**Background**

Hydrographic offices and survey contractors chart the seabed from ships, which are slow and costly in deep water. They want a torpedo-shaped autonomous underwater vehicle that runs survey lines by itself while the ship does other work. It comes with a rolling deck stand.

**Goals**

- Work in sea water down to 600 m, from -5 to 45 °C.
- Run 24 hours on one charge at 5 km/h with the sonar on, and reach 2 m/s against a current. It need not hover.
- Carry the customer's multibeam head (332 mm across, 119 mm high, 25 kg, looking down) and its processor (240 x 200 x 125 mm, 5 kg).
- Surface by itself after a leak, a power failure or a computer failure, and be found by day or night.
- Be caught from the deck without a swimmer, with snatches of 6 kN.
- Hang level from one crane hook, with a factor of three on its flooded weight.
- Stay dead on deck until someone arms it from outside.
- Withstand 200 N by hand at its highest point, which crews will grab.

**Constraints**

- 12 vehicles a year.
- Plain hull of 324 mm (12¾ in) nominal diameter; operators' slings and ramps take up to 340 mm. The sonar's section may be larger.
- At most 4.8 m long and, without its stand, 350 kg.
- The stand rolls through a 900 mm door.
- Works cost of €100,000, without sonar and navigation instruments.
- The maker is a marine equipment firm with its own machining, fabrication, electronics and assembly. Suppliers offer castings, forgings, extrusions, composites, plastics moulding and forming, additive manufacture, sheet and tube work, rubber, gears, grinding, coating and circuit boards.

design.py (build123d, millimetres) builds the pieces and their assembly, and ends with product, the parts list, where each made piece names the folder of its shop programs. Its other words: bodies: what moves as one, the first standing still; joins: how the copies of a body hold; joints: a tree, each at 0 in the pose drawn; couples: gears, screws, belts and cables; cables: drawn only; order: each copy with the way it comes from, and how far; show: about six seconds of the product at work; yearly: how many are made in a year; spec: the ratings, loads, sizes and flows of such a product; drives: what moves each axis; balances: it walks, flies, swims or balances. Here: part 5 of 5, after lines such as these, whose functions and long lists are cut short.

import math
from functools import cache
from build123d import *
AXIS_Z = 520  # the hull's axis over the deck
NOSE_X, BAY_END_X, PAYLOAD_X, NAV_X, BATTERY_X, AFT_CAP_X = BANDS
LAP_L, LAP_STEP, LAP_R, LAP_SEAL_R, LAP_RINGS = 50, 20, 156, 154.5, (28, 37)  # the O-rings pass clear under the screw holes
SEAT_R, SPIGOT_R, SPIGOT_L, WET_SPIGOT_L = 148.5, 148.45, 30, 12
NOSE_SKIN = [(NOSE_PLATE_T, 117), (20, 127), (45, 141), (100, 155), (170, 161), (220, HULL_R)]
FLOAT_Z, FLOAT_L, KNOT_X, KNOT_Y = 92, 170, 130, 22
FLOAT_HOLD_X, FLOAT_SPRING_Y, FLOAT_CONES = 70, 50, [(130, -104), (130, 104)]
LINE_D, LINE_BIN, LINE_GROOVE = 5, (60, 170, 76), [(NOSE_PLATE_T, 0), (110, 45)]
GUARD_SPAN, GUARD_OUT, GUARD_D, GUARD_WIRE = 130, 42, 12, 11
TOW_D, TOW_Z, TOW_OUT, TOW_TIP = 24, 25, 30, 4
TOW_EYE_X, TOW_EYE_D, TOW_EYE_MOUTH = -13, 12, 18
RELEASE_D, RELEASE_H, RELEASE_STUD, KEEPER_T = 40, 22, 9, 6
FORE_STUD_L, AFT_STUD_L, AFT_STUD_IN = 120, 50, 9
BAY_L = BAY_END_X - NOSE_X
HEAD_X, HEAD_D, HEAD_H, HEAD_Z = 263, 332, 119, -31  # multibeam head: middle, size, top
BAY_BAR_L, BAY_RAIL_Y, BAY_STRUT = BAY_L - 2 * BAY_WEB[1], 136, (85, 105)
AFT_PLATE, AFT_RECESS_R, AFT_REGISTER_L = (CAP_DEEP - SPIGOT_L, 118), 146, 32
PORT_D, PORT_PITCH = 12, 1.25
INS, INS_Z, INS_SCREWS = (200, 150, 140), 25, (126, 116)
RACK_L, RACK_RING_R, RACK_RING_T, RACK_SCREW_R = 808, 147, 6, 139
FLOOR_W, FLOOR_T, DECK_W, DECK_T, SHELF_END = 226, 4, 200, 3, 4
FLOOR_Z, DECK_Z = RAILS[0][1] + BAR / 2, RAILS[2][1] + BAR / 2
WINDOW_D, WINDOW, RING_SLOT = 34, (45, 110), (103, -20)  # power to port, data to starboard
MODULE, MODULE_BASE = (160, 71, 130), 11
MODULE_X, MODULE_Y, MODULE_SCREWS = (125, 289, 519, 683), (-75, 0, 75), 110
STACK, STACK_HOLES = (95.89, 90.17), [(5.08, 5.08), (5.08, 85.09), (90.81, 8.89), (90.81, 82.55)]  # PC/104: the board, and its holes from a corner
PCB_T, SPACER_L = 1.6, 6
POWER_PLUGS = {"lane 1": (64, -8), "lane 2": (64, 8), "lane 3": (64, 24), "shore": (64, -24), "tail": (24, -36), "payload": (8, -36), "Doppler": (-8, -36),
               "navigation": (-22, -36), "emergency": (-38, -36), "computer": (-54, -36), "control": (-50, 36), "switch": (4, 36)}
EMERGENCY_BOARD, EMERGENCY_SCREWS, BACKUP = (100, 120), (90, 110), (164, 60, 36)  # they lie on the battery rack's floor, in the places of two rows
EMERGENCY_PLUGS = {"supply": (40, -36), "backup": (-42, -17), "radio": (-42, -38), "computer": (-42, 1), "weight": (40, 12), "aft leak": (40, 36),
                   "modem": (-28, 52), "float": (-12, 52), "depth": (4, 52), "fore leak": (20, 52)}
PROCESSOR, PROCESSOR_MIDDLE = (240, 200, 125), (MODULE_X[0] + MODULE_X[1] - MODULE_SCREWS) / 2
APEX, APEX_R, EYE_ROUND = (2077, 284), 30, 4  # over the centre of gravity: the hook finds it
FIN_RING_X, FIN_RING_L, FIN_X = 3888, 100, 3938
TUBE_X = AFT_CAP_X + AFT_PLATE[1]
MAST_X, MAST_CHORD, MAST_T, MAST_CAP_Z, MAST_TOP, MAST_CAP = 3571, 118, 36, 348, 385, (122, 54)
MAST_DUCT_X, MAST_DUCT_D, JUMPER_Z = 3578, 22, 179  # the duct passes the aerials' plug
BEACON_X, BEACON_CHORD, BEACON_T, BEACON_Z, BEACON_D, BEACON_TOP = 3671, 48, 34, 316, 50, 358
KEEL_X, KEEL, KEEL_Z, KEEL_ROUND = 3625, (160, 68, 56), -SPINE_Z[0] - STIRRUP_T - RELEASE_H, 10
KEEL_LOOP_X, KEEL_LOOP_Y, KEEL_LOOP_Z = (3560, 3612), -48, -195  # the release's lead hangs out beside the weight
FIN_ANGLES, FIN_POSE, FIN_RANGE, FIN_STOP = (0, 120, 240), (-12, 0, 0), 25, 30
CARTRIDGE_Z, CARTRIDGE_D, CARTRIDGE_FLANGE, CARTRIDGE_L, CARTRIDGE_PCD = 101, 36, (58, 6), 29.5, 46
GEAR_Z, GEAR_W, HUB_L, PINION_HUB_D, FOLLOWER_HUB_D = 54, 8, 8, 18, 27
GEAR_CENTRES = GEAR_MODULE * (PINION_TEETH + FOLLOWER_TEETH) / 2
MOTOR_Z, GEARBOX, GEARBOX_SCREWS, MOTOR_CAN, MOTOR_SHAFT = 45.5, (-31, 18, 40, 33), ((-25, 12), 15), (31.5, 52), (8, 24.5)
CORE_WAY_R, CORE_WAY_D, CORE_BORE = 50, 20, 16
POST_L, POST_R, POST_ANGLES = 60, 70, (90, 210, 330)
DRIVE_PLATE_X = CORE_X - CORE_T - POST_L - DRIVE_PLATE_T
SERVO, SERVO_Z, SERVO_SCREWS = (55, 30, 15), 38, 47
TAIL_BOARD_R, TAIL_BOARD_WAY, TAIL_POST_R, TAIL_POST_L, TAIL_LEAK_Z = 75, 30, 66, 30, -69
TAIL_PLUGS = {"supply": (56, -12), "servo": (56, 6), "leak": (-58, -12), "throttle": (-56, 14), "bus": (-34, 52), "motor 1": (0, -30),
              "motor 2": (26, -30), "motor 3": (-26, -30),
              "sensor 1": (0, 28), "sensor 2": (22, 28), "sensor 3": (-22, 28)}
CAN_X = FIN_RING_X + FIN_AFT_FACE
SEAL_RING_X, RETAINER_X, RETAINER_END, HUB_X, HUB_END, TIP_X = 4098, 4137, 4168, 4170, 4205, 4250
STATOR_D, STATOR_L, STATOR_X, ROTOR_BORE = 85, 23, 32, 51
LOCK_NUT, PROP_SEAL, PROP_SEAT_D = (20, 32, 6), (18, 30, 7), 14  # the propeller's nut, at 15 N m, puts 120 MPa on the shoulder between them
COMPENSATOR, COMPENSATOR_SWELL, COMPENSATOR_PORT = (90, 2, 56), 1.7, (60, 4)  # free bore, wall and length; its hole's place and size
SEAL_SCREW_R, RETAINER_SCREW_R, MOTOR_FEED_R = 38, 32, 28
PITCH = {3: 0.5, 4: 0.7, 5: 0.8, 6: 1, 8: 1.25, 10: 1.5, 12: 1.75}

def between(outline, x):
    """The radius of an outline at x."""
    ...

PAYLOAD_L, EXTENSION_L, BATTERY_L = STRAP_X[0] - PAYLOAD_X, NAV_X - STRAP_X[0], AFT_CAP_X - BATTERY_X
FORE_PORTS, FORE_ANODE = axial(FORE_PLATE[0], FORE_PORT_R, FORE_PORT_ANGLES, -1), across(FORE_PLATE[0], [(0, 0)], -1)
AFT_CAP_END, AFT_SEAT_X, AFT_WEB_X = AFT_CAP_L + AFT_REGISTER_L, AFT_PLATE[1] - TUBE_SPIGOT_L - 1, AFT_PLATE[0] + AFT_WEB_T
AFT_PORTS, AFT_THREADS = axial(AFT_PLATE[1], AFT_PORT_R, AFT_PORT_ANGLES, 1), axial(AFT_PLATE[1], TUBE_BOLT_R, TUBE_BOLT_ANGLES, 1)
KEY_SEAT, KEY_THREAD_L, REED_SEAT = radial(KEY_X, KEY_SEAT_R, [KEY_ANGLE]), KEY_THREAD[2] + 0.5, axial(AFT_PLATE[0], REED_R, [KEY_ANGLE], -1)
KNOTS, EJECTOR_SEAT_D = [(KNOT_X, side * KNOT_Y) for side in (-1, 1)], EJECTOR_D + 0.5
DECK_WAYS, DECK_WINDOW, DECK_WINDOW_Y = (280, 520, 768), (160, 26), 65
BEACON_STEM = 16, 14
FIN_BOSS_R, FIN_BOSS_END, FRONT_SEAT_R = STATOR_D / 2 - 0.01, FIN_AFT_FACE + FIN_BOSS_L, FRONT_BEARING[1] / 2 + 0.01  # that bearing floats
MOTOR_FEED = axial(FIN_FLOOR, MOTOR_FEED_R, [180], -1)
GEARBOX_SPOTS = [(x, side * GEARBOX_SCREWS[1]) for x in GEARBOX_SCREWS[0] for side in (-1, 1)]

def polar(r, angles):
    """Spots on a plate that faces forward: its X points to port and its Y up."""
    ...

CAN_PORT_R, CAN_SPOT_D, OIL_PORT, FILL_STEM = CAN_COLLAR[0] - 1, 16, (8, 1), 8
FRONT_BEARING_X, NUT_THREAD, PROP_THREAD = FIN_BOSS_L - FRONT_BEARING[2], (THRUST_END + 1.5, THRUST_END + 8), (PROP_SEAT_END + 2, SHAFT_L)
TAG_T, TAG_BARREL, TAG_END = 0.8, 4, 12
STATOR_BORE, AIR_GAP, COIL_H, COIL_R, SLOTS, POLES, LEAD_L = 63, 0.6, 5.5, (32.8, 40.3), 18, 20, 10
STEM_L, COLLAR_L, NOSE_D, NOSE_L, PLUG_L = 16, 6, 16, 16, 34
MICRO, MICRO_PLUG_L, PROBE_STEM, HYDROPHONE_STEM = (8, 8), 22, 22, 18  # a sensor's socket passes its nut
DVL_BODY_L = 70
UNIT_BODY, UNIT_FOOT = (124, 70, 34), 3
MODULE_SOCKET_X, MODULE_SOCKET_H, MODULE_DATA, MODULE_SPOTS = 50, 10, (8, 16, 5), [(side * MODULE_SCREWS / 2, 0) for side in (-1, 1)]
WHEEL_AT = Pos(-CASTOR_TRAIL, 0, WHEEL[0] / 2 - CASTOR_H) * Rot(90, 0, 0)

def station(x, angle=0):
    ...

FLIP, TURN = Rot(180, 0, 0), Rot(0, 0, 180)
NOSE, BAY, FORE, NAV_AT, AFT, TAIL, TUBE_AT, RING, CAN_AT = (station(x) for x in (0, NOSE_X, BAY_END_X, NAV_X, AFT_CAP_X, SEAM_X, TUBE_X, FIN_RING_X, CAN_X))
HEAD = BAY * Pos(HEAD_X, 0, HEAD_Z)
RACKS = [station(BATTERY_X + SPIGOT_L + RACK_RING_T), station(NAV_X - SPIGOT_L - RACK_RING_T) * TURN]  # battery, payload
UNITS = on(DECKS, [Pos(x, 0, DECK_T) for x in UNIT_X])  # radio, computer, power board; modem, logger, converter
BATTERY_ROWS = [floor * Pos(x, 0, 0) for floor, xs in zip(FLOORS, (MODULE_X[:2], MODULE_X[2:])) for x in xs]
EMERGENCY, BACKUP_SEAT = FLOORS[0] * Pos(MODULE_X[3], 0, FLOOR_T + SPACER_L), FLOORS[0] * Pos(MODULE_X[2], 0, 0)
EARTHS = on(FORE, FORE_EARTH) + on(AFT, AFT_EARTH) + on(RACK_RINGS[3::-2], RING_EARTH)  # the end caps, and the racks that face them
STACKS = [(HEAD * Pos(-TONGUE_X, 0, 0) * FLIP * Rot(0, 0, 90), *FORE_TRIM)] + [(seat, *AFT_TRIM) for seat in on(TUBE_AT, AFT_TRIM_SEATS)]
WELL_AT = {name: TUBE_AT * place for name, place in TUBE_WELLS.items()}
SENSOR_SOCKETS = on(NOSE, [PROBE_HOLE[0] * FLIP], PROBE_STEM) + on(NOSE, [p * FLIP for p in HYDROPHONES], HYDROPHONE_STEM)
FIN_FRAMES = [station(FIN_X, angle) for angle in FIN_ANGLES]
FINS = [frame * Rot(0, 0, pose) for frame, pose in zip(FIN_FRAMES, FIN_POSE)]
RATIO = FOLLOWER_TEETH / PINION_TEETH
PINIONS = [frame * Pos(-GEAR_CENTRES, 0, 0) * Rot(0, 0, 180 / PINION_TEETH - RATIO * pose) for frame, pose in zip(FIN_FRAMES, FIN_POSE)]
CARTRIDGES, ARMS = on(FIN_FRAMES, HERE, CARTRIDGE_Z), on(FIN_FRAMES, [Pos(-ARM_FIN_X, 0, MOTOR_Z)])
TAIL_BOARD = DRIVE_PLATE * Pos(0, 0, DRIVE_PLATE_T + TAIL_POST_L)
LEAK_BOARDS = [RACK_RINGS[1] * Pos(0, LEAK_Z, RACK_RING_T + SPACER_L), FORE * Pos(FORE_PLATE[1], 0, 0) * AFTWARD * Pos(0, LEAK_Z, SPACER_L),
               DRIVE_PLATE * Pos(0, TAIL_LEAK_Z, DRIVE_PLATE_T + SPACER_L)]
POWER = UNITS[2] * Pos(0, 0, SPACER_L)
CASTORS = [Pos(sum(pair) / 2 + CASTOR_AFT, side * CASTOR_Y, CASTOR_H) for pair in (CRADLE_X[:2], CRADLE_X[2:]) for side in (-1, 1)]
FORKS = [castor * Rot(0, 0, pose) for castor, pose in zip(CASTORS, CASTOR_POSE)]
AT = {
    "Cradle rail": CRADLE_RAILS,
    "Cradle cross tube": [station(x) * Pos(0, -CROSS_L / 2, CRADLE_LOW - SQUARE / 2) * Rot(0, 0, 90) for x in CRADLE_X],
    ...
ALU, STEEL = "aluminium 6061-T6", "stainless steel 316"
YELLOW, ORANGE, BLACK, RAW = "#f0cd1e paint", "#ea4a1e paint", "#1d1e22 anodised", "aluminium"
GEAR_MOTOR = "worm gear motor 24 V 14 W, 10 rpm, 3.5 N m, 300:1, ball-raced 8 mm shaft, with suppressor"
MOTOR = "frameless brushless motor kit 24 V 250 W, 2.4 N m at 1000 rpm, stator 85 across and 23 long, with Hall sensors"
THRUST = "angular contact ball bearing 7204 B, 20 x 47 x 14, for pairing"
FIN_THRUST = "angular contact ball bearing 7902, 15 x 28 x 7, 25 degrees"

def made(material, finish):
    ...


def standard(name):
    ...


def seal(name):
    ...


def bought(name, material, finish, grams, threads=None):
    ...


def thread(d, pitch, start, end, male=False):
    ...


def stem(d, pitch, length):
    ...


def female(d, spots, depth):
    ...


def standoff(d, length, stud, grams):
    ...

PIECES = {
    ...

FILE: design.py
    "Stop pin": bought("hardened dowel pin ISO 8734 5 x 20", "hardened steel", "bright steel", 3.1),
    "Motor feed-through": bought("potted feed-through connector M12 x 1.25, 3 x 15 A and 5 signal pins, 100 bar, with O-ring", STEEL,
                                 "stainless steel", 45, [stem(PORT_D, PORT_PITCH, STEM_L)]),
    "Fin cartridge": made(ALU, RAW),
    "Cartridge O-ring": seal("ORING 32x2"),
    "Cartridge screw": standard("ISO10642 M4x16"),
    "Fin seal": bought("spring-energised PTFE rotary shaft seal 17 x 23 x 5 in a stainless press-in case, 150 bar", "PTFE", "white plastic", 3),
    "Fin bearing outer": standard("BEARING 6902"),
    "Fin bearing inner": standard("BEARING 6902"),
    "Fin thrust bearing outer": bought(FIN_THRUST, "bearing steel", "steel", 11),
    "Fin thrust bearing inner": bought(FIN_THRUST, "bearing steel", "steel", 5),
    "Bearing spacer": made(ALU, RAW),
    "Bore circlip": bought("bore circlip DIN 472 28 x 1.2, groove 29.4 x 1.3", "spring steel", "blackened steel", 1.8) | {"flexible": True},
    "Shaft circlip": bought("shaft circlip DIN 471 15 x 1, groove 14.3 x 1.1", "spring steel", "blackened steel", 0.7) | {"flexible": True},
    "Fin shaft": made(STEEL, "stainless steel"),
    "Fin key": bought("parallel key DIN6885 A 5 x 5 x 16, steel C45", "steel C45", "bright steel", 2.9),
    "Sensor magnet": bought("disc magnet 6 x 2.5, magnetised across its diameter", "neodymium", "nickel", 0.5),
    "Fin follower": made("alloy steel 42CrMo4", "blackened steel"),
    "Set screw, thread lock": standard("ISO4026 M5x6"),
    "Upper fin": made("PA12", ORANGE) | {"folder": "fin"},
    "Lower fin": made("PA12", "black paint") | {"folder": "fin"},
    "Fin screw, thread lock": standard("ISO10642 M5x16"),
    "Core plate": made(ALU, RAW),
    "Core screw": standard("ISO4762 M4x16"),
    "Grommet": bought("cable grommet for a 20 hole in an 8 plate, bore 14", "rubber EPDM", "black rubber", 3),
    "Actuator plate": made(ALU, RAW),
    "Fin gear motor": bought(GEAR_MOTOR, "zinc alloy", "zinc alloy", 380, female(4, GEARBOX_SPOTS, -10)),
    "Fin motor shaft": bought(GEAR_MOTOR, "steel", "steel", 20),
    "Motor screw": standard("ISO10642 M4x16"),
    "Fin pinion": made("alloy steel 42CrMo4", "blackened steel"),
    "Angle sensor board": made("FR4", "green"),
    "Sensor screw": standard("ISO4762 M3x8"),
    "Core standoff": standoff(4, POST_L, 8, 21),
    "Drive plate": made(ALU, RAW),
    "Drive plate screw": standard("ISO4762 M4x12"),
    "Servo drive": bought("brushless servo drive 12 to 60 V, 15 A, 30 A peak, for Hall sensors", "aluminium", "black paint", 55),
    "Board standoff": standoff(3, TAIL_POST_L, 6, 6.6),
    "Tail board": made("FR4", "green"),
    "Motor can": made(ALU, BLACK),
    "Can O-ring": seal("ORING 79x2.5"),
    "Can bolt": standard("ISO4762 M6x20"),
    "Oil compensator": bought("nitrile rubber sleeve {} bore x {} wall x {} long, 60 Shore A".format(*COMPENSATOR), "rubber NBR", "black rubber", 40),
    "Compensator clamp": bought("stepless ear clamp 105, band 7 x 0.6, stainless 316", STEEL, "stainless steel", 13) | {"flexible": True},
    "Oil fill valve": bought("self-closing oil fill coupling M8 x 1, with check valve, cap and O-ring", STEEL, "stainless steel", 14,
                             [stem(*OIL_PORT, FILL_STEM)]),
    "Bleed screw": bought("sealing socket cap screw M6 x 8, with an O-ring under its head, A4", STEEL, "stainless steel", 4.3, [stem(6, PITCH[6], 8)]),
    "Thruster stator": bought(MOTOR, "laminated silicon steel", "steel", 291),
    "Thruster windings": bought(MOTOR, "copper, potted", "copper", 174),
    "Thruster rotor": bought(MOTOR, "steel ring with neodymium magnets", "nickel", 191),
    "Propeller shaft": made(STEEL, "stainless steel")
    | {"threads": [thread(d, pitch, (a, 0, 0), (b, 0, 0), True) for d, pitch, (a, b) in ((LOCK_NUT[0], 1, NUT_THREAD), (10, PITCH[10], PROP_THREAD))]},
    "Front bearing outer": standard("BEARING 6002"),
    "Front bearing inner": standard("BEARING 6002"),
    "Thrust bearing outer": bought(THRUST, "bearing steel", "steel", 78),
    "Thrust bearing inner": bought(THRUST, "bearing steel", "steel", 32),
    "Bearing lock nut": bought("bearing lock nut KM4, M20 x 1, self-locking", "steel", "steel", 19, [thread(LOCK_NUT[0], 1, (0, 0, 0), (0, 0, LOCK_NUT[2]))]),
    "Cone fairing": made("PA12", YELLOW),
    "Seal housing": made(ALU, BLACK),
    "Seal housing O-ring": seal("ORING 44x1.5"),
    "Shaft seal": bought("rotary shaft seal 18 x 30 x 7, type A, nbr", "rubber", "black rubber", 7.4),
    "Seal retainer": made(ALU, YELLOW),
    "Thruster screw": standard("ISO4762 M4x25"),
    "Propeller key": bought("parallel key DIN6885 A 5 x 5 x 20, stainless", STEEL, "stainless steel", 3.7),
    "Propeller bush": made(STEEL, "stainless steel"),
    "Propeller": made("PA12", "black paint"),
    "Propeller washer": bought("large washer ISO 7093 10.5 x 30 x 2.5, stainless", STEEL, "stainless steel", 12),
    "Propeller nut": standard("ISO7040 M10"),
    "Spinner": made("PA12", "black paint"),
    "Spinner screw, thread lock": standard("ISO4762 M4x25"),
}


def names(name, *numbers):
    return [f"{name}-{k}" for k in numbers or range(1, len(AT[name]) + 1)]


def run(first, count):
    return range(first, first + count)


def point(frame, *spot):
    return [round(v, 3) for v in (frame * Pos(*(spot or (0, 0, 0)))).position]


def way(frame, *direction):
    return [round(v, 6) for v in (frame * Pos(*(direction or (0, 0, 1)))).position - frame.position]


def joined(how, a, b):
    """Each copy of a to its like in b, or to the only one there."""
    return [[one, other, how] for one, other in zip(a, b * len(a) if len(b) == 1 else b)]


def twice(copies):
    return [copy for copy in copies for _ in range(2)]


# ---- Bodies and joints
FIN_NAMES = ("upper fin", "port fin", "starboard fin")
BODIES = {"hull": []}
for k, fin in enumerate(FIN_NAMES, 1):
    BODIES[fin] = [(names("Upper fin") + names("Lower fin"))[k - 1],
                   *(f"{name}-{k}" for name in ("Fin bearing inner", "Fin thrust bearing inner", "Fin shaft", "Fin screw, thread lock", "Fin key",
                                                "Fin follower", "Set screw, thread lock", "Shaft circlip", "Sensor magnet"))]
    BODIES[fin + " pinion"] = [f"Fin pinion-{k}", f"Fin motor shaft-{k}", f"Set screw, thread lock-{k + 3}"]
BODIES["propeller"] = [copy for name in ("Propeller", "Propeller shaft", "Propeller bush", "Propeller key", "Propeller washer", "Propeller nut",
                                         "Spinner", "Thruster rotor",
                                         "Front bearing inner", "Thrust bearing inner", "Bearing lock nut", "Spinner screw, thread lock")
                       for copy in names(name)]
HINGES = [{"name": fin, "type": "hinge", "on": "hull", "moves": fin, "at": point(frame, 0, 0, CARTRIDGE_Z), "axis": way(frame),
           "range": [-FIN_RANGE - pose, FIN_RANGE - pose]}
          for fin, frame, pose in zip(FIN_NAMES, FIN_FRAMES, FIN_POSE)]
HINGES += [{"name": "propeller", "type": "hinge", "on": "hull", "moves": "propeller", "at": point(station(HUB_X)), "axis": [-1, 0, 0]}]
HINGES += [{"name": fin + " pinion", "type": "hinge", "on": "hull", "moves": fin + " pinion", "at": point(frame, 0, 0, GEAR_Z), "axis": way(frame)}
           for fin, frame in zip(FIN_NAMES, PINIONS)]
for k, fork in enumerate(FORKS, 1):  # each castor's brake holds its swivel and its wheel
    swivel, wheel = f"castor {k}", f"castor wheel {k}"
    BODIES |= {swivel: names("Castor fork", k), wheel: names("Castor wheel", k)}
    HINGES += [{"name": swivel, "type": "hinge", "on": "hull", "moves": swivel, "at": point(fork), "axis": way(fork),
                "holds_by": [f"Castor top-{k}", f"Castor fork-{k}"]},
               {"name": wheel, "type": "hinge", "on": swivel, "moves": wheel, "at": point(fork * WHEEL_AT), "axis": way(fork * WHEEL_AT),
                "holds_by": [f"Castor fork-{k}", f"Castor wheel-{k}"]}]

# ---- Joins
LOWER_RAILS, UPPER_RAILS = 4 * names("Cradle rail", 1, 2), 4 * names("Cradle rail", 3, 4)
JOINS = [
    # TIG welds of the cradle
    *joined("weld", twice(names("Cradle cross tube")), LOWER_RAILS), *joined("weld", names("Cradle post"), LOWER_RAILS),
    *joined("weld", names("Cradle post"), UPPER_RAILS),
    *joined("weld", names("Cradle arm"), UPPER_RAILS), *joined("weld", names("Cradle arm"), names("Cradle chock")),
    *joined("weld", names("Cradle chock"), twice(names("Cradle cross tube"))),
    *joined("weld", names("Rail cap"), twice(names("Cradle rail"))), *joined("weld", names("Castor plate"), LOWER_RAILS),
    *joined("weld", twice(names("Castor plate")), names("Cradle cross tube", 1, 2, 1, 2, 3, 4, 3, 4)),
    *joined("glue", names("Chock pad"), names("Cradle chock")),
    # the vehicle lies on all eight pads, the forward four as well
    *joined("rests", 4 * names("Battery hull"), names("Chock pad", 5, 6, 7, 8)), *joined("tie", names("Strap ratchet"), names("Tie-down strap")),
    *joined("glue", names("Key magnet"), names("Switch key")),
    *joined("tie", names("Tie-down strap"), names("Payload hull") + names("Battery hull")), *joined("tie", twice(names("Tie-down strap")), UPPER_RAILS),
    *joined("tie", names("Cradle rail", 1, 3), names("Rail strap")),
    *joined("press", names("Joint pin"), ["Nose ring-1", *twice(["Forward end cap-1", "Navigation housing-1"]), "Aft end cap-1"]),
    *joined("clamp", names("Clamp half"), twice(["Nose ring-1", "Bay ring-2", "Payload hull-1", "Hull extension-1", "Battery hull-1", "Battery hull-1"])),
    *joined("clamp", names("Clamp half"), twice(["Bay ring-1", *twice(["Forward end cap-1", "Navigation housing-1"]), "Aft end cap-1"])),
    *joined("glue", names("Bail pad"), names("Bail")), *joined("glue", names("Rack buffer"), names("Rack ring", 2, 4)),
    *joined("glue", names("Bail band"), names("Band liner")), *joined("clamp", names("Band liner"), names("Payload hull") + names("Battery hull")),
    # the inserts are knurled and melted in
    *joined("press", names("Nose insert"), names("Nose fairing")), *joined("press", names("Mast insert"), names("Mast")),
    *joined("glue", names("Foam slab") + names("Swell foam slab"), names("Bay strut", 1)),
    *joined("glue", names("Aerials") + names("Mast cap"), names("Mast")),
    *joined("glue", names("Strobe"), names("Beacon post")), *joined("glue", names("Nose foam"), ["Nose ring-1", "Nose foam-1"]),
    *joined("glue", names("Fore tail foam") + names("Aft tail foam"), 2 * ["Starboard tail fairing-1", "Port tail fairing-1"]),
    *joined("glue", names("Float keeper"), names("Recovery float")), *joined("rests", names("Recovery line"), names("Nose fairing")),
    *joined("glue", names("Weight keeper"), names("Drop weight")), *joined("snap", names("Safety pin"), names("Weight rest")),
    *joined("magnet", names("Weight keeper") + names("Float keeper"), names("Release magnet")), *joined("press", names("Stop pin"), names("Fin housing")),
    *joined("press", names("Fin seal"), names("Fin cartridge")),
    *joined("press", names("Fin bearing inner") + names("Fin thrust bearing inner"), 2 * names("Fin shaft")),
    *joined("glue", names("Sensor magnet"), names("Fin shaft")),
    *joined("glue", names("Thruster stator"), names("Motor can")), *joined("glue", names("Thruster rotor"), names("Propeller shaft")),
    *joined("press", names("Front bearing inner") + names("Thrust bearing inner"), names("Propeller shaft")),
    *joined("press", names("Shaft seal"), names("Seal housing")),
    *joined("clamp", names("Compensator clamp"), names("Oil compensator")), *joined("crimp", names("Oil compensator"), names("Motor can")),
    *joined("glue", names("Propeller bush"), names("Propeller")),
]

# ---- Order of assembly
# Screws in metal go in with medium thread lock, but those through ABS with a nylon patch.
# The thruster lies level and is filled with oil from below, its shaft turned by hand, until the can's vent and the seal housing's bleed hole run clear.
# With both shut, 15 ml more charge the compensator.
FROM_AFT, FROM_FORE, FROM_ABOVE, FROM_BELOW, FROM_PORT, FROM_STARBOARD = [1, 0, 0], [-1, 0, 0], [0, 0, 1], [0, 0, -1], [0, -1, 0], [0, 1, 0]


def put(copies, side=None, travel=None):
    return {"put": copies} | ({"from": side, "travel": travel} if side else {})


def along(name, travel, *numbers):
    """Steps for copies that come along their own Z (against it, if travel is negative); those that come the same way share a step."""
    steps = {}
    for k in numbers or range(1, len(AT[name]) + 1):
        steps.setdefault(tuple(way(AT[name][k - 1], 0, 0, math.copysign(1, travel))), []).append(f"{name}-{k}")
    return [put(copies, list(side), abs(travel)) for side, copies in steps.items()]


def swung_in(name, travel, centre, *numbers):
    """The same for screws that are first brought in sideways, toward a centre."""
    steps = []
    for k in numbers:
        place = AT[name][k - 1]
        out, back = place.position - centre.position, Vector(way(place))
        steps.append({"put": names(name, k), "path": [way(place, 0, 0, travel), point(Pos((out - back * out.dot(back)).normalized() * 70))]})
    return steps


def stretched(copies):
    return {"put": copies, "in_place": "opened"}


def group(name, *steps):
    return {"group": name, "steps": list(steps)}


def cartridge(k):
    out = way(FIN_FRAMES[k - 1])
    inward = [-v for v in out]
    return group(f"cartridge {k}", put(names("Fin cartridge", k)), *along("Fin seal", 10, k), *along("Fin shaft", 70, k),
                 put(names("Fin thrust bearing outer", k) + names("Fin thrust bearing inner", k), inward, 55), *along("Bearing spacer", -50, k),
                 put(names("Fin bearing outer", k) + names("Fin bearing inner", k), inward, 35), stretched(names("Bore circlip", k)),
                 stretched(names("Shaft circlip", k)), *along("Fin key", 10, k), *along("Sensor magnet", -10, k), stretched(names("Cartridge O-ring", k)))


def actuator(k):
    return group(f"actuator {k}", put(names("Actuator plate", k)),
                 put(names("Fin gear motor", k) + names("Fin motor shaft", k), way(ARMS[k - 1], 0, 0, -1), 30),
                 *along("Motor screw", 20, *run(4 * k - 3, 4)), *along("Fin pinion", 20, k), *along("Set screw, thread lock", 10, k + 3),
                 *along("Angle sensor board", -10, k), *along("Sensor screw", 12, 2 * k - 1, 2 * k))


def leak_probe(k):
    return [*along("Board spacer", 10, 2 * k + 3, 2 * k + 4), *along("Leak probe board", 10, k), *along("Board screw", 15, 2 * k + 3, 2 * k + 4)]


def rack(k, outward, *load):
    """Rails and shelves go onto the inner ring; the outer ring closes the rack."""
    return [put(names("Rack rail", *run(4 * k - 3, 4)), outward, 20), *along("Rail screw", 25, *run(8 * k - 7, 4)),
            put(names("Rack floor", k), outward, RACK_L + 10), *along("Floor screw", 15, *run(6 * k - 5, 6)), *load,
            put(names("Rack deck", k), outward, RACK_L + 10), *along("Deck screw, thread lock", 15, *run(6 * k - 5, 6)),
            *along("Rack ring", 10, 2 * k), *along("Rail screw", 25, *run(8 * k - 3, 4)), stretched(names("Rack buffer", k)), *earth(5 - k)]


def earth(k):
    return [*along("Earth tag", 10, k), *along("Earth screw", 12, k)]


def trim(k):
    """The lead of one stack, over its studs."""
    (_, plates, shims), before, travel = STACKS[k - 1], STACKS[:k - 1], FORE_STUD_L if k == 1 else AFT_STUD_L
    sheets = [("Trim weight", n) for n in run(1 + sum(stack[1] for stack in before), plates)]
    sheets += [("Trim shim", n) for n in run(1 + sum(stack[2] for stack in before), shims)]
    return [step for name, n in sheets for step in along(name, travel, n)] + along("Trim washer", 35, 2 * k - 1, 2 * k) + along("Trim nut", 35, 2 * k - 1, 2 * k)


def close_joint(k):
    return [put(names("Clamp half", 2 * k - 1), FROM_PORT, 180), put(names("Clamp half", 2 * k), FROM_STARBOARD, 180),
            *along("Clamp screw", 50, *run(4 * k - 3, 4))]


ORDER = [
    group("cradle", put(names("Cradle rail", 1)), put(names("Cradle cross tube"), FROM_STARBOARD, 20),
          put(names("Cradle rail", 2), FROM_STARBOARD, 20), put(names("Castor plate"), FROM_BELOW, 20), put(names("Cradle post"), FROM_ABOVE, 20),
          put(names("Cradle rail", 3, 4), FROM_ABOVE, 20), put(names("Cradle chock"), FROM_ABOVE, 20), put(names("Cradle arm"), FROM_AFT, 60),
          *along("Rail cap", 10), *along("Chock pad", 10),
          *[put([f"Castor {part}-{k}" for part in ("top", "fork", "wheel")], FROM_BELOW, 20) for k in run(1, 4)],
          *[step for k in run(1, 4) for step in swung_in("Castor bolt", 18, CASTORS[k - 1], *run(4 * k - 3, 4))]),
    put(["@cradle"]),
    *[cartridge(k) for k in run(1, 3)],
    *[actuator(k) for k in run(1, 3)],
    group("core", put(names("Core plate")), stretched(names("Grommet")), *[put([f"@actuator {k}"], FROM_AFT, 140) for k in run(1, 3)],
          *along("Core screw", 20, *run(4, 6))),
    group("electronics", put(names("Drive plate")), *along("Servo drive", 10), *along("Unit screw", 10, 13, 14), *leak_probe(3),
          *along("Board standoff", 10)),
    group("rotor", put(names("Propeller shaft")), put(names("Thruster rotor"), FROM_FORE, 60),
          put(names("Front bearing outer") + names("Front bearing inner"), FROM_FORE, 15)),
    group("thruster", put(names("Motor can")), put(names("Thruster stator") + names("Thruster windings"), FROM_FORE, 70),
          put(["@rotor"], FROM_FORE, 240), *[put(names("Thrust bearing outer", k) + names("Thrust bearing inner", k), FROM_AFT, 165) for k in (1, 2)],
          *along("Bearing lock nut", 135)),
    group("sealed end", put(names("Seal housing")), put(names("Shaft seal"), FROM_AFT, 15), stretched(names("Seal housing O-ring"))),
    group("propeller", put(names("Propeller")), put(names("Propeller bush"), FROM_FORE, 40)),
    group("masts", put(names("Mast")), *along("Mast insert", 15), *along("Aerials", 10), *along("Mast cap", 40),
          put(names("Mast spine"), FROM_BELOW, 20), *along("Mast screw", 50)),
    group("beacon", put(names("Beacon post")), *along("Strobe", 20)),
    group("key", put(names("Switch key")), *along("Key magnet", -15), stretched(names("Key washer"))),
    group("release", put(names("Weight rest")), *along("Release magnet", 75, 1), *along("Magnet washer", 10, 1), *along("Magnet nut, thread lock", 10, 1)),
    group("weight", put(names("Drop weight")), *along("Weight keeper", -10)),
    *[group(f"{side} fairing", put(names(f"{side.capitalize()} tail fairing")), put(names("Fore tail foam", k), inward, 150),
            put(names("Aft tail foam", k), inward, 150)) for k, side, inward in ((1, "starboard", FROM_PORT), (2, "port", FROM_STARBOARD))],
    group("aft cap", put(names("Aft end cap")), *along("Joint pin", 12, 6), *along("Tail feed-through", 140), *along("Bulkhead connector", 70, 6),
          *along("Mast connector", 70), *along("Vacuum plug", 40), *along("Cable plug", 50, 6), *along("Mast plug", 50), *along("Anode", 60, 2),
          *along("Anode screw", 60, 2), *along("Reed switch", 130), *earth(2), stretched(names("Hull O-ring", 7, 8))),
    group("tail", put(names("Fin housing")), *along("Stop pin", 115), *along("Motor feed-through", 145),
          *[step for k in run(1, 3) for step in (put([f"@cartridge {k}"], way(FIN_FRAMES[k - 1]), 90),
              *along("Cartridge screw", 40, *run(4 * k - 3, 4)),
              {"put": names("Fin follower", k), "path": [way(FIN_FRAMES[k - 1], 0, 0, -24), [-110, 0, 0]]}, *along("Set screw, thread lock", 20, k))],
          put(["@core"], FROM_FORE, 100), *along("Core screw", 20, 1, 2, 3), *along("Core standoff", 12), put(["@electronics"], FROM_FORE, 10),
          *along("Drive plate screw", 15), *along("Tail board", 10), *along("Sensor screw", 12, 7, 8, 9), stretched(names("Can O-ring")),
          put(["@thruster"], FROM_AFT, 20), *along("Can bolt", 25), *along("Oil fill valve", 10), stretched(names("Oil compensator")),
          stretched(names("Compensator clamp")), put(names("Cone fairing"), FROM_AFT, 240),
          put(["@sealed end"], FROM_AFT, 135), *along("Thruster screw", 55, 1, 2, 3, 4), put(names("Seal retainer"), FROM_AFT, 95),
          *along("Thruster screw", 45, 5, 6, 7, 8), *along("Bleed screw", 50), *along("Propeller key", 10), put(["@propeller"], FROM_AFT, 60),
          *along("Propeller washer", 20), *along("Propeller nut", 20), put(names("Spinner"), FROM_AFT, 25), *along("Spinner screw, thread lock", 45),
          stretched(names("Fin housing O-ring")), put(names("Tail tube"), FROM_FORE, 140), *swung_in("Tube bolt", 27, TAIL, *run(7, 6)),
          *along("Bulkhead connector", 20, 7), *along("Data connector", 20), stretched(names("Tube O-ring")), put(["@aft cap"], FROM_FORE, 75),
          *swung_in("Tube bolt", 66, TAIL, *run(1, 6)), put(["@release"], FROM_BELOW, 30),
          *along("Rest screw", 70), put(["@masts"], FROM_ABOVE, 20), *along("Spine bolt", 55), *along("Anode", 10, 4), *along("Anode screw", 35, 4),
          *along("Aft trim stud, thread lock", 15), *trim(2), *trim(3),
          put(["@port fairing"], [0, -1, -0.09], 180), put(["@starboard fairing"], [0, 1, -0.09], 180), *along("Post screw", 60),
          *along("Fairing screw", 20), *along("Power well", 60), *along("Data well", 60), *along("Well screw", 65),
          put(names("Power cap") + names("Power cap sleeve"), way(WELL_AT["power"]), 55), *along("Data cap", 55), put(["@beacon"], FROM_ABOVE, 230),
          *along("Beacon washer", 10), *along("Beacon screw", 35), *along("Tail hatch", 30), *along("Hatch screw", 35),
          *along("Ejector spring", -50, 1, 2), put(["@weight"], FROM_BELOW, 55), *along("Safety pin", 105),
          *along("Upper fin", 120), *along("Lower fin", 120), *along("Fin screw, thread lock", 20)),
    group("battery rack", put(names("Rack ring", 1)), put(names("Inertial unit"), FROM_FORE, 10), *along("Inertial screw", 20),
          *rack(1, FROM_AFT, put(names("Battery module", *run(1, 6)), FROM_AFT, RACK_L), *along("Backup battery", 10),
                *along("Module screw", 15, *run(1, 12), 29, 30), *along("Board spacer", 10, *run(11, 4)), *along("Emergency board", 10),
                *along("Board screw", 15, *run(11, 4))), *leak_probe(1),
          *along("Radio unit", 10), *along("Unit screw", 10, 1, 2, 3, 4), *along("Mission computer", 10), *along("Stack screw", 45, 1, 2, 3, 4),
          *along("Board spacer", 10, 1, 2, 3, 4), *along("Power board", 10), *along("Board screw", 15, 1, 2, 3, 4)),
    group("payload rack", put(names("Rack ring", 3)),
          *rack(2, FROM_FORE, put(names("Sonar processor"), FROM_FORE, RACK_L), put(names("Battery module", *run(7, 6)), FROM_FORE, RACK_L / 2),
                *along("Module screw", 15, *run(13, 16))), *along("Acoustic modem", 10), *along("Payload converter", 10),
          *along("Unit screw", 10, *run(5, 8)), *along("Data logger", 10), *along("Stack screw", 45, 5, 6, 7, 8)),
    group("forward cap", put(names("Forward end cap")), *along("Joint pin", 12, 2, 3), *along("Bulkhead connector", 120, *run(1, 5)),
          *along("Pressure sensor", 120), *along("Cable plug", 100, *run(1, 5)), *along("Anode", 110, 1), *along("Anode screw", 120, 1), *earth(1),
          *leak_probe(2), stretched(names("Hull O-ring", 1, 2))),
    group("sonar", put(names("Head plate")), *along("Fore trim stud, thread lock", 15), *along("Anode", 10, 3), *along("Anode screw", 35, 3),
          *along("Multibeam head", -60), *along("Head bolt", 25)),
    group("bay", put(names("Bay ring", 1)), put(names("Bay rail") + names("Bay strut"), FROM_AFT, 20), *along("Bay bolt", 55, 1, 2, 3, 4),
          *[put([slab], FROM_AFT, BAY_BAR_L) for slab in ("Foam slab-1", *names("Swell foam slab"), "Foam slab-2")],
          put(names("Bay ring", 2), FROM_AFT, 20),
          *along("Bay bolt", 55, 5, 6, 7, 8), put(["@sonar"], FROM_BELOW, 200), *along("Head plate screw", 30), *trim(1),
          put(names("Port sonar fairing"), FROM_PORT, 200), put(names("Starboard sonar fairing"), FROM_STARBOARD, 200), *along("Bay screw", 15)),
    group("float", put(names("Recovery float")), *along("Float keeper", -10)),
    group("guard", put(names("Probe guard")), put(names("Guard nut", 1, 2), FROM_AFT, 30)),
    group("nose plate", put(names("Nose plate")), *along("Water probe", 35), *along("Sensor nut", 30, 1), put(["@guard"], FROM_FORE, 25),
          *along("Guard nut", 15, 3, 4), *along("Sensor plug", 15, 1)),
    group("nose ring", put(names("Nose ring")), put(names("Nose foam", 1), FROM_FORE, 70), put(names("Nose foam", 2), FROM_FORE, 10),
          *along("Joint pin", 12, 1), put(names("Tow beam"), FROM_AFT, 10), *along("Tow beam screw", 20), put(names("Tow bar"), FROM_FORE, 155),
          *along("Tow bolt, thread lock", 55)),
    group("nose", put(names("Nose fairing")), *along("Nose insert", 10), *along("Hydrophone", 80), *along("Sensor nut", 25, 2, 3),
          *along("Sensor plug", 15, 2, 3), *along("Release magnet", 35, 2),
          *[{"put": names(name, 2), "path": [[0, 0, -FLOAT_Z], [NOSE_X, 0, 0]]} for name in ("Magnet washer", "Magnet nut, thread lock")],
          put(["@nose plate"], FROM_FORE, 55), *along("Nose plate screw", 20), *along("Ejector spring", 20, 3, 4), *along("Recovery line", 80),
          put(["@float"], FROM_ABOVE, 70), put(["@nose ring"], FROM_AFT, NOSE_X + TOW_OUT), *along("Nose screw", 20)),
    group("payload hull", put(names("Payload hull")), stretched(names("Lap O-ring")), put(names("Hull extension"), FROM_AFT, LAP_L + 5),
          *along("Lap screw, thread lock", 15)),
    group("bail", put(names("Bail")), *along("Bail pad", -10)),
    group("Doppler", put(names("Doppler head")), stretched(names("Doppler O-ring"))),
    group("vehicle", put(names("Navigation housing")), *along("Joint pin", 12, 4, 5), put(["@Doppler"], FROM_BELOW, 90), *along("Doppler screw", 20),
          stretched(names("Hull O-ring", 3, 4, 5, 6)), put(["@battery rack"], FROM_AFT, 220), *swung_in("Rack screw", 20, NAV_AT, *run(1, 6)),
          put(["@payload rack"], FROM_FORE, 20), *swung_in("Rack screw", 20, NAV_AT, *run(7, 6)), put(names("Battery hull"), FROM_AFT, BATTERY_L),
          put(["@payload hull"], FROM_FORE, BATTERY_L), stretched(names("Band liner")), put(names("Bail band", 1), FROM_FORE, 950),
          put(names("Bail band", 2), FROM_AFT, 800), *close_joint(4), *close_joint(5), put(["@tail"], FROM_AFT, 40), *close_joint(6),
          put(["@forward cap"], FROM_FORE, 40), *close_joint(3), put(["@bay"], FROM_FORE, 20), *close_joint(2), put(["@nose"], FROM_FORE, 20),
          *close_joint(1), put(["@bail"], FROM_ABOVE, 70), *along("Ear plate", 10), *along("Bail bolt", 60), *along("Bail nut", 20)),
    put(["@vehicle"], FROM_ABOVE, 200),
    {"put": names("Tie-down strap") + names("Rail strap"), "in_place": "tied"},
    *along("Strap ratchet", 20),
    put(["@key"], way(AT["Switch key"][0]), 20),
]

# ---- Cables
# Rails
#   26 V battery (21 to 29.4 V, 7.0 kWh): three lanes of four modules, fused at 10 A each. The shore lead charges them at 10 A through a 15 A fuse
#     and two Schottky diodes, so that its pins are dead without the charger.
#   26 V bus, behind the key's reed switch and its MOSFETs on the power board: 8 A cruising with the sonar on, 18 A at most.
#     tail 15 A fuse (thruster 11 A, fins 3 x 1 A), payload 8 A fuse (5 A at 21 V), inertial unit, Doppler head and emergency board 2 A fuse each.
#   5 V 2 A on the power board: mission computer.
#   12 V 2 A and 5 V on the emergency board, from the bus or, if that fails, from the 18 V backup battery (90 Wh): radio unit with aerials and strobe,
#     acoustic modem, depth sensor, both hull leak probes, both release coils (0.5 A each).
#   24, 12 and 5 V from the payload converter, which the computer switches: sonar processor and head; logger with the water probe.
#   5 V 1 A on the tail board: its controller, the angle sensors and the tail's leak probe.
# Drivers and inputs
#   Thruster: servo drive (15 A, 30 A peak), fed and commanded by the tail board; three phases of 1 mm2 in PTFE and the Hall leads share one cable.
#   Fins: one DRV8871 each, limited to 2 A, by 2 x 0.5 mm2; each shaft's angle sensor goes to an analogue input of the tail board.
#   To the computer by RS-485: tail board; emergency board and depth sensor; the battery modules' monitors, which also limit the charge.
#     By serial ports: inertial unit, radio, modem. By Ethernet: logger, processor and data connector.
#   To the emergency board by an RS-485 pair of its own, in their supply leads: the second ports of radio and modem.
#   Releases: a MOSFET each on the emergency board. Its own controller drops the weight under water by itself on a leak, beyond 650 m, without the bus,
#     or after a minute without the computer. It lets weight or float go on command by radio or modem, with or without computer and bus.
#   Aerials: one 50 ohm coax, with a triplexer at each end; the strobe's pair runs in the same jacket.
#   Stop: with the key out, or its lead broken, the reed switch's circuit is open; that cuts the bus, and so all drives.
#     The key only starts the backup battery: from a mission's start or the first metre of depth the emergency controller holds it on by a MOSFET
#     of its own, through a reset too, until computer or radio tells it that the vehicle is on deck.
# Plugs: on each board, those that fit each other have the same pins.
#   Power board: 26 V on XT30 and two-pin XH, 5 V on VH, the reed switch on two-pin PH.
#   Emergency board: backup battery on XT30, bus on three-pin and release coils on two-pin XH, leak probes on three-pin and RS-485 on four-pin PH.
#   Tail board: 26 V on XT30, fin motors on XH; throttle on two-pin, sensors on three-pin and RS-485 on four-pin PH.
# Service loops, ties, sleeves, the strobe's in-line plug and the plugs inside the hull are not drawn
POWER_LEAD, DATA_LEAD, WET_LEAD, PLUG_H, BEND = "red rubber", "grey rubber", "black rubber", 10, 3.3


def cable(d, finish, *stops):
    """Straight from stop to stop, rounded at each; heights are measured from the hull's axis."""
    stops = [Vector(stop) + (0, 0, AXIS_Z) for stop in stops]
    runs = [(b - a).normalized() for a, b in zip(stops, stops[1:])]
    through = [(stops[0], runs[0])]
    for stop, before, after in zip(stops[1:], runs, runs[1:]):
        reach = BEND * d * math.tan(math.radians(before.get_angle(after)) / 2)
        through += [(stop - before * reach, before), (stop + after * reach, after)] * (reach > 0.01)
    return {"d": d, "finish": finish, "through": [["hull", point(Pos(p)), way(Location(), *u)] for p, u in through + [(stops[-1], runs[-1])]]}


def spot(frame, x=0, y=0, z=0):
    return (frame * Pos(x, y, z)).position - (0, 0, AXIS_Z)


def lead_out(frame, x, y, z, length):
    """A socket, and a stop straight over it."""
    return [spot(frame, x, y, z), spot(frame, x, y, z + length)]


def socket(unit, end, y, lane=None):
    """At the fore (-1) or aft end of a unit on a deck; with a lane (y, z), on into that."""
    k = ("radio", "computer", "power", "modem", "logger", "converter").index(unit)
    x, z = spot(UNITS[k]).X + end * (STACK[0] / 2 if k % 3 == 1 else UNIT_BODY[0] / 2 + 6), DECK_Z + DECK_T + UNIT_BODY[2] / 2
    return [(x, y, z)] + ([(x + 14 * end, y, z), (x + 60 * end, *lane)] if lane else [])


def power_plug(name, rise=24):
    return lead_out(POWER, *POWER_PLUGS[name], PCB_T + PLUG_H, rise)


def emergency_plug(name, z):
    """Up from a plug of the emergency board to a height."""
    plug = spot(EMERGENCY, *EMERGENCY_PLUGS[name], PCB_T + PLUG_H)
    return [plug, Vector(plug.X, plug.Y, z)]


def side_lane(name, z):
    """From the emergency board's starboard edge, into a lane between the battery and the hull."""
    plug, over = emergency_plug(name, z)
    return [plug, over, (over.X, SIDE_Y, z)]


def tail_plug(name, rise):
    return lead_out(TAIL_BOARD, *TAIL_PLUGS[name], PCB_T + PLUG_H, rise)


def round_board(name, rise, angle):
    """From a plug of the tail board, round its rim."""
    y, z = polar(TAIL_BOARD_R + 7, [angle])[0]
    return [*tail_plug(name, rise), spot(TAIL_BOARD, y, z, PCB_T + PLUG_H + rise), spot(TAIL_BOARD, y, z, 9 - TAIL_POST_L)]

def dry_side(frame, port, length):
    return lead_out(frame * port * FLIP, 0, 0, STEM_L, length)[::-1]


def wet_side(frame, port, length):
    return lead_out(frame * port, 0, 0, COLLAR_L + PLUG_L, length)


def to_nose(port, y, end):
    """From the forward cap, through the foam's tunnel and the hole in the nose's discs."""
    return [*wet_side(FORE, port, 16), spot(BAY, BAY_L - 40, y, 6), spot(BAY, 100, y, 6), (NOSE_X + 20, 0.8 * y, 0), (FLOAT_L, 0.8 * y, 0), *end]


def to_processor(y, z):
    """From over the forward battery, down to one of its sockets."""
    return [(PROCESSOR_X - 120, y, BATTERY_Z + 5), (PROCESSOR_X - 70, y, PROCESSOR_AT.Z + z), (PROCESSOR_X, y, PROCESSOR_AT.Z + z)]


def to_feed_through(y, z, lane):
    face = AFT_CAP_X + AFT_PLATE[0] - COLLAR_L - 10
    return [(AFT_CAP_X - 30, *lane), (face - 35, y, z), (face, y, z)]


def from_feed_through(y, z):
    return [(AFT_CAP_X + AFT_WEB_X, y, z), (TUBE_X + 40, y, z)]


LANES = {"port": [(-52, 114), (-58, 108), (-52, 101), (-44, 120), (-66, 96)], "starboard": [(52, 114), (58, 108), (52, 101), (45, 119), (57, 115)]}
PORT, STARBOARD = LANES.values()
BATTERY_Z, RACK_END, DOOR = FLOOR_Z + FLOOR_T + MODULE[2] + MODULE_SOCKET_H / 2, spot(RACKS[0], RACK_L).X, spot(RACKS[1], RACK_L + 40).X
RISERS = [spot(rack, DECK_WAYS[2]).X for rack in RACKS]
INS_X, PROCESSOR_AT = BATTERY_X + SPIGOT_L - INS[0] - 10, spot(AT["Sonar processor"][0], 0, 0, PROCESSOR[2] / 2)
PROCESSOR_X, LOGGER_WAY = PROCESSOR_AT.X - PROCESSOR[0] / 2 - 10, spot(RACKS[1], DECK_WAYS[0]).X
SERVO_X, SIDE_Y, WAY_X, SOCKET_Z = DRIVE_PLATE_X - 9, 116, [spot(RACKS[0], x).X for x in DECK_WAYS], DECK_Z + DECK_T + UNIT_BODY[2] / 2
CABLES = []
for k, y in enumerate(MODULE_Y, 1):  # battery lanes
    sockets = sorted((row.position.X + end * MODULE_SOCKET_X, y, BATTERY_Z) for row in BATTERY_ROWS for end in (-1, 1))
    beside, behind = (-RING_SLOT[0], -y / 6), spot(RACKS[0], 23).X  # the link between the racks passes to port of the inertial unit
    link = [(PROCESSOR_AT.X, y, BATTERY_Z), *[(NAV_X - d, y / 6, BATTERY_Z) for d in (70, 10)], (NAV_X + 50, *beside), (behind, *beside),
            (behind, y, BATTERY_Z)]
    CABLES += [cable(5, POWER_LEAD, a, *between_them, b) for a, between_them, b in zip(sockets[1::2], ([], link, []), sockets[2::2])]
    plug = power_plug(f"lane {k}", 20)
    CABLES += [cable(5, POWER_LEAD, sockets[-1], (RISERS[0] - 150, y, BATTERY_Z), (RISERS[0] + 6, 0.6 * y, BATTERY_Z),
                     (RISERS[0] + 6, 0.6 * y, plug[1].Z - 3), *plug[::-1])]
ROW_X, DATA_Z, DATA_Y = sorted(row.position.X for row in BATTERY_ROWS), FLOOR_Z + FLOOR_T + MODULE[2] + MODULE_DATA[2] / 2, MODULE_DATA[1] / 2
for k, x in enumerate(ROW_X):  # the modules' data lead: across each row, along its side to the next, and at last up to the computer
    CABLES += [cable(3, DATA_LEAD, (x, a + DATA_Y, DATA_Z), (x, b - DATA_Y, DATA_Z)) for a, b in zip(MODULE_Y, MODULE_Y[1:])]
    turn = [((-1) ** k * y, z) for y, z in ((MODULE_Y[2] + DATA_Y, DATA_Z), (SIDE_Y, DATA_Z), (SIDE_Y, 12))]
    onward = [(ROW_X[k + 1], *at) for at in turn[::-1]] if x != ROW_X[-1] else [
        (WAY_X[1], *turn[2]), (WAY_X[1], -8, turn[2][1]), (WAY_X[1], -8, SOCKET_Z), *socket("computer", 1, -8)]
    CABLES += [cable(3, DATA_LEAD, *[(x, *at) for at in turn], *onward)]
CABLES += [
    # from the power board
    cable(7, POWER_LEAD, *power_plug("tail", 29), (RACK_END - 50, *PORT[3]), *to_feed_through(-5, 5, PORT[3])),
    cable(5, POWER_LEAD, *power_plug("shore", 19), (RACK_END - 50, -33, 110), *to_feed_through(-5, -5, (-33, 110))),
    cable(3, DATA_LEAD, *power_plug("switch", 30), (RACK_END - 40, *STARBOARD[3]), (AFT_CAP_X - 45, *STARBOARD[3]),
          *lead_out(AFT * REED_SEAT[0], 0, 0, COLLAR_L, 60)[::-1]),
    cable(5, POWER_LEAD, *power_plug("payload"), (spot(POWER).X - 40, *PORT[0]), *socket("converter", 1, -20, PORT[0])[::-1]),
    cable(4, POWER_LEAD, *power_plug("Doppler", 18), (spot(POWER).X - 50, *PORT[1]), (INS_X - 45, *PORT[1]), (INS_X - 45, -20, -35),
          *lead_out(AT["Doppler head"][0] * FLIP, -34, 0, DVL_BODY_L, 18)[::-1]),
    cable(4, POWER_LEAD, *power_plug("navigation", 15), (spot(POWER).X - 60, *PORT[2]), (INS_X - 25, *PORT[2]), (INS_X - 25, -25, INS_Z),
          (INS_X, -25, INS_Z)),
    cable(4, POWER_LEAD, *power_plug("emergency", 16), (spot(POWER).X - 90, -58, 97), (WAY_X[1] + 8, -58, 97), (WAY_X[1] + 8, -58, 25),
          *emergency_plug("supply", 0)[::-1]),
    cable(4, POWER_LEAD, *power_plug("computer", 15), *socket("computer", 1, -20, (-30, 104))[::-1]),
    cable(4, DATA_LEAD, *power_plug("control", 15), *socket("computer", 1, 10, (25, 104))[::-1]),
    # from the computer
    cable(4, DATA_LEAD, *socket("computer", 1, 20, STARBOARD[0]), *to_feed_through(5, 5, STARBOARD[0])),
    cable(4, DATA_LEAD, *socket("computer", 1, 26, STARBOARD[1]), *to_feed_through(5, -5, STARBOARD[1])),
    cable(4, DATA_LEAD, *socket("computer", -1, 34, STARBOARD[1]), *socket("modem", 1, 22, STARBOARD[1])[::-1]),
    cable(3, DATA_LEAD, *socket("computer", -1, 10, STARBOARD[3]), *socket("converter", 1, 10, STARBOARD[3])[::-1]),
    cable(4, DATA_LEAD, *socket("computer", -1, 0), *socket("radio", 1, 0)),
    cable(4, DATA_LEAD, *socket("computer", -1, 20, STARBOARD[0]), *socket("logger", 1, 12, STARBOARD[0])[::-1]),
    cable(4, DATA_LEAD, *socket("computer", -1, 28, STARBOARD[2]), (INS_X - 25, *STARBOARD[2]), (INS_X - 25, 25, INS_Z + 4), (INS_X, 25, INS_Z + 4)),
    cable(4, DATA_LEAD, (INS_X, 25, INS_Z - 4), (INS_X - 20, 25, INS_Z - 4), (INS_X - 20, 15, -35),
          *lead_out(AT["Doppler head"][0] * FLIP, -34, 12, DVL_BODY_L, 18)[::-1]),
    cable(5, WET_LEAD, *socket("radio", 1, -10, (-59, 116)), (RACK_END - 60, -59, 116), (RACK_END - 20, -55, 104), *dry_side(AFT, AFT_PORTS[0], 70)),
    # from the emergency board
    cable(4, POWER_LEAD, *emergency_plug("backup", -15), *lead_out(BACKUP_SEAT, 25, 0, FLOOR_T + BACKUP[2] + 10, 24)[::-1]),
    cable(4, DATA_LEAD, *emergency_plug("computer", 0), (WAY_X[1], 32, 0), (WAY_X[1], 32, SOCKET_Z), *socket("computer", 1, 32)),
    cable(4, POWER_LEAD, *emergency_plug("radio", -10), (WAY_X[1] - 50, -28, 57), (WAY_X[0], -28, 57), (WAY_X[0], -28, SOCKET_Z), *socket("radio", 1, -28)),
    cable(4, POWER_LEAD, *side_lane("modem", -10), (NAV_X - 70, SIDE_Y, -10), (NAV_X - 70, SIDE_Y - 10, SOCKET_Z - 4), (NAV_X - 70, -10, SOCKET_Z),
          *socket("modem", 1, -10)),
    cable(4, POWER_LEAD, *side_lane("float", -20), (DOOR, SIDE_Y, -20), *dry_side(FORE, FORE_PORTS[3], 80)),
    cable(4, DATA_LEAD, *side_lane("depth", -30), (DOOR, SIDE_Y, -30), *dry_side(FORE, FORE_PORTS[5], 80)),
    cable(3, DATA_LEAD, *side_lane("fore leak", -40), (DOOR, SIDE_Y, -40), *lead_out(LEAK_BOARDS[1], 0, 5, PCB_T + 6, 20)[::-1]),
    cable(3, DATA_LEAD, *emergency_plug("aft leak", -40), (RACK_END + 40, 24, -40), *lead_out(LEAK_BOARDS[0], 0, 5, PCB_T + 6, 20)[::-1]),
    cable(4, POWER_LEAD, *emergency_plug("weight", -30), (RACK_END + 30, 0, -30), *dry_side(AFT, AFT_PORTS[1], 80)),
    # bonding leads
    *[cable(3, "green rubber", *[spot(tag, x, 0, z) for x, z in ((TAG_END, TAG_BARREL / 2), (TAG_END + 14, TAG_BARREL / 2), (TAG_END + 14, 30))],
            *[spot(other, x, 0, z) for x, z in ((TAG_END + 14, 30), (TAG_END + 14, TAG_BARREL / 2), (TAG_END, TAG_BARREL / 2))])
      for tag, other in zip(EARTHS, EARTHS[2:])],
    # payload rack
    cable(4, POWER_LEAD, *socket("converter", 1, 0), *socket("logger", -1, 0)),
    cable(5, POWER_LEAD, *socket("converter", -1, -25), (RISERS[1], -25, DECK_Z + 20), (RISERS[1], -25, BATTERY_Z + 5), *to_processor(-25, 0)),
    cable(8, DATA_LEAD, *to_processor(25, -4)[::-1], (DOOR, 25, BATTERY_Z + 5), *dry_side(FORE, FORE_PORTS[0], 80)),
    cable(4, DATA_LEAD, *[(x, 25, z) for x, z in ((PROCESSOR_X, PROCESSOR_AT.Z + 5), (PROCESSOR_X - 30, PROCESSOR_AT.Z + 5),
        (PROCESSOR_X - 30, BATTERY_Z + 4), (LOGGER_WAY, BATTERY_Z + 4),
                                                  (LOGGER_WAY, DECK_Z + 20))], *socket("logger", 1, 25)),
    cable(4, DATA_LEAD, *socket("modem", -1, -22, PORT[1]), (DOOR, *PORT[1]), *dry_side(FORE, FORE_PORTS[1], 80)),
    cable(4, DATA_LEAD, *socket("modem", -1, 22, STARBOARD[1]), (DOOR, *STARBOARD[1]), *dry_side(FORE, FORE_PORTS[4], 80)),
    cable(4, DATA_LEAD, *socket("logger", -1, -28, PORT[2]), (DOOR, *PORT[2]), *dry_side(FORE, FORE_PORTS[2], 80)),
    # in the flooded bay and nose
    cable(9, WET_LEAD, *wet_side(FORE, FORE_PORTS[0], 22), spot(BAY, BAY_L - 30, 0, 6), spot(HEAD, 22, 0, 6 - HEAD_Z)),
    *[cable(6, WET_LEAD, *to_nose(port, y, lead_out(plug, 0, 0, MICRO_PLUG_L, 24)[::-1]))
      for port, y, plug in zip((FORE_PORTS[2], *FORE_PORTS[1::3]), (-30, -40, 40), SENSOR_SOCKETS)],
    cable(4, WET_LEAD, *to_nose(FORE_PORTS[3], 30, [(FLOAT_HOLD_X + 22, 36, 4), *[(FLOAT_HOLD_X, y, FLOAT_Z - RELEASE_H + 6) for y in (36, RELEASE_D / 2)]])),
    # the recovery line: from its eye splice in the tow bar to the bin, and from there through the float, where it is knotted
    cable(LINE_D, "white fabric", (-4, 0, 68), *[(TOW_EYE_X, side * 38, TOW_Z) for side in (-1, 1)], (-4, 0, 68), (-4, 0, FLOAT_Z + 2),
          (16, 3, FLOAT_Z + 3), (104, 42, FLOAT_Z + 3), (114, 47, FLOAT_Z - 11)),
    *[cable(LINE_D, "white fabric", (x, y, FLOAT_Z - 11), (x, y, between(NOSE_SKIN, x) - 1)) for x, y in KNOTS],
    # in the flooded tail
    cable(5, WET_LEAD, *wet_side(AFT, AFT_PORTS[0], 14), (MAST_DUCT_X + 2, -24, 110), (MAST_DUCT_X + 2, 0, 116), (MAST_DUCT_X + 2, 0, MAST_CAP_Z + 5)),
    cable(3, WET_LEAD, *[(x, 0, z) for x, z in ((MAST_DUCT_X - 4, MAST_CAP_Z + 5), (MAST_DUCT_X - 4, JUMPER_Z), (BEACON_X + 3, JUMPER_Z),
                                                (BEACON_X + 3, BEACON_Z - BEACON_STEM[1]))]),
    cable(4, WET_LEAD, *wet_side(AFT, AFT_PORTS[1], 16), (KEEL_LOOP_X[0], KEEL_LOOP_Y, KEEL_Z - 10), (KEEL_LOOP_X[0], KEEL_LOOP_Y, KEEL_LOOP_Z - 4),
          (KEEL_LOOP_X[1], KEEL_LOOP_Y, KEEL_LOOP_Z + 30), (KEEL_LOOP_X[1] + 3, KEEL_LOOP_Y, KEEL_Z + 10), (KEEL_X - 3, -RELEASE_D / 2, KEEL_Z + 10)),
    # in the dry tail
    cable(7, POWER_LEAD, *from_feed_through(-5, 5), *tail_plug("supply", 50)[::-1]),
    cable(4, DATA_LEAD, *from_feed_through(5, 5), *tail_plug("bus", 50)[::-1]),
    cable(5, POWER_LEAD, *from_feed_through(-5, -5), *lead_out(WELL_AT["power"] * FLIP, 0, 0, STEM_L, 40)[::-1]),
    cable(4, DATA_LEAD, *from_feed_through(5, -5), *lead_out(WELL_AT["data"] * FLIP, 0, 0, STEM_L, 40)[::-1]),
    cable(5, POWER_LEAD, *round_board("servo", 18, 52), (SERVO_X, 4 - SERVO_SCREWS / 2, SERVO_Z + 10)),
    cable(3, DATA_LEAD, *round_board("throttle", 12, 308), (SERVO_X, SERVO_SCREWS / 2 - 4, SERVO_Z + 10)),
    cable(2.5, DATA_LEAD, *round_board("leak", 10, 210)[:3], *[spot(TAIL_BOARD, *at, -6)
        for at in (polar(TAIL_BOARD_R + 7, [210])[0], (0, TAIL_LEAK_Z + 5))], spot(LEAK_BOARDS[2], 0, 5, PCB_T + 6)),
    cable(6, POWER_LEAD, (SERVO_X, 16, SERVO_Z - SERVO[1] / 2), (SERVO_X, 17, -8), (SERVO_X, 3, -CORE_WAY_R), (FIN_X - 30, 3, -CORE_WAY_R),
          *lead_out(RING * MOTOR_FEED[0], 0, 0, COLLAR_L, 12)[::-1]),
    cable(6, POWER_LEAD, (FIN_RING_X + FIN_BOSS_END, 0, -MOTOR_FEED_R), (CAN_X + STATOR_X - COIL_H, 0, -sum(COIL_R) / 2)),
]
for k, (frame, angle) in enumerate(zip(FIN_FRAMES, FIN_ANGLES), 1):  # motors and sensors: through the middle of the board and the plates
    board, back = spot(TAIL_BOARD).X - FIN_X - PCB_T - PLUG_H - 12, GEARBOX[0] - GEAR_CENTRES - MOTOR_CAN[1] - 2.5
    CABLES += [cable(3, POWER_LEAD, *tail_plug(f"motor {k}", 12), spot(frame, board, -4, 6), spot(frame, back, -4, 6),
                     spot(frame, back, -4, MOTOR_Z - GEARBOX[3] / 2 - 3)),
               cable(3, DATA_LEAD, *tail_plug(f"sensor {k}", 18), spot(frame, board - 6, 0, 3.5), spot(frame, 0, 0, 3.5),
                     spot(frame, 0, 0, MOTOR_Z - PCB_T - 6))]

product = {
    "name": "Autonomous underwater vehicle",
    "yearly": 12,
    "pieces": {name: entry if "bought" in entry else {"folder": name.lower().replace(" ", "_")} | entry for name, entry in PIECES.items()},
    "bodies": BODIES,
    "joins": JOINS,
    "joints": HINGES,
    "couples": [{"follows": fin + " pinion", "drive": fin, "ratio": -RATIO, "between": [f"Fin pinion-{k}", f"Fin follower-{k}"]}
                for k, fin in enumerate(FIN_NAMES, 1)],
    # Fins: 3.5 N m at 10 rpm through 2:1 at 95%; the worm holds them without power. Propeller: direct, 1,000 rpm.
    "drives": [{"joint": fin, "by": [f"Fin gear motor-{k}", f"Fin motor shaft-{k}"], "rated": 6.6, "peak": 10, "speed": 30}
               for k, fin in enumerate(FIN_NAMES, 1)]
    + [{"joint": "propeller", "by": ["Thruster stator-1", "Thruster rotor-1"], "rated": 2.4, "peak": 6.7, "speed": 6000}],
    "balances": True,  # it swims
    "cables": CABLES,
    "order": ORDER,
    "show": [{"move": dict(zip(FIN_NAMES, (angle - pose for angle, pose in zip(fins, FIN_POSE)))) | {"propeller": 720 * k}, "seconds": 1.2, "steady": True}
             for k, fins in enumerate([(25, -12, -12), (-25, 12, 12), (0, 25, -25), (0, -25, 25), (20, 20, 20), FIN_POSE], 1)],
    "spec": {
        "grams": 330000,
        "size": [TIP_X + GUARD_OUT, None, None],
        "depth_m": 600, "volts": 26, "watts": 220, "run_hours": 24, "ip": 68, "use": "outdoor, wet, sea water", "celsius": [-5, 45], "rpm": 1000,
        # A fin's lift at full speed and angle; the drives stalled; three times the flooded weight on the bail; a knock on the guard;
        # a snatch of 1 m/s on the last 5 m of the recovery line, and the nose lifted by it.
        "loads": [{"on": "Upper fin-1", "newtons": 105, "way": [0, 1, 0], "at": point(FINS[0], 24, 0, 220)}, {"joint": "upper fin", "newton_metres": 10},
                  {"joint": "propeller", "newton_metres": 6.7},
                  {"on": "Bail-1", "newtons": 9600, "way": [0, 0, 1], "at": point(station(APEX[0]), 0, 0, APEX[1])},
                  {"on": "Probe guard-1", "newtons": 1000, "way": FROM_FORE, "at": point(station(GUARD_WIRE / 2 - GUARD_OUT))},
                  *[{"on": "Tow bar-1", "newtons": pull, "way": lead, "at": point(station(TOW_EYE_X - TOW_EYE_D / 2), 0, 0, TOW_Z)}
                    for pull, lead in ((6000, FROM_FORE), (1500, FROM_ABOVE))]],
    },
}
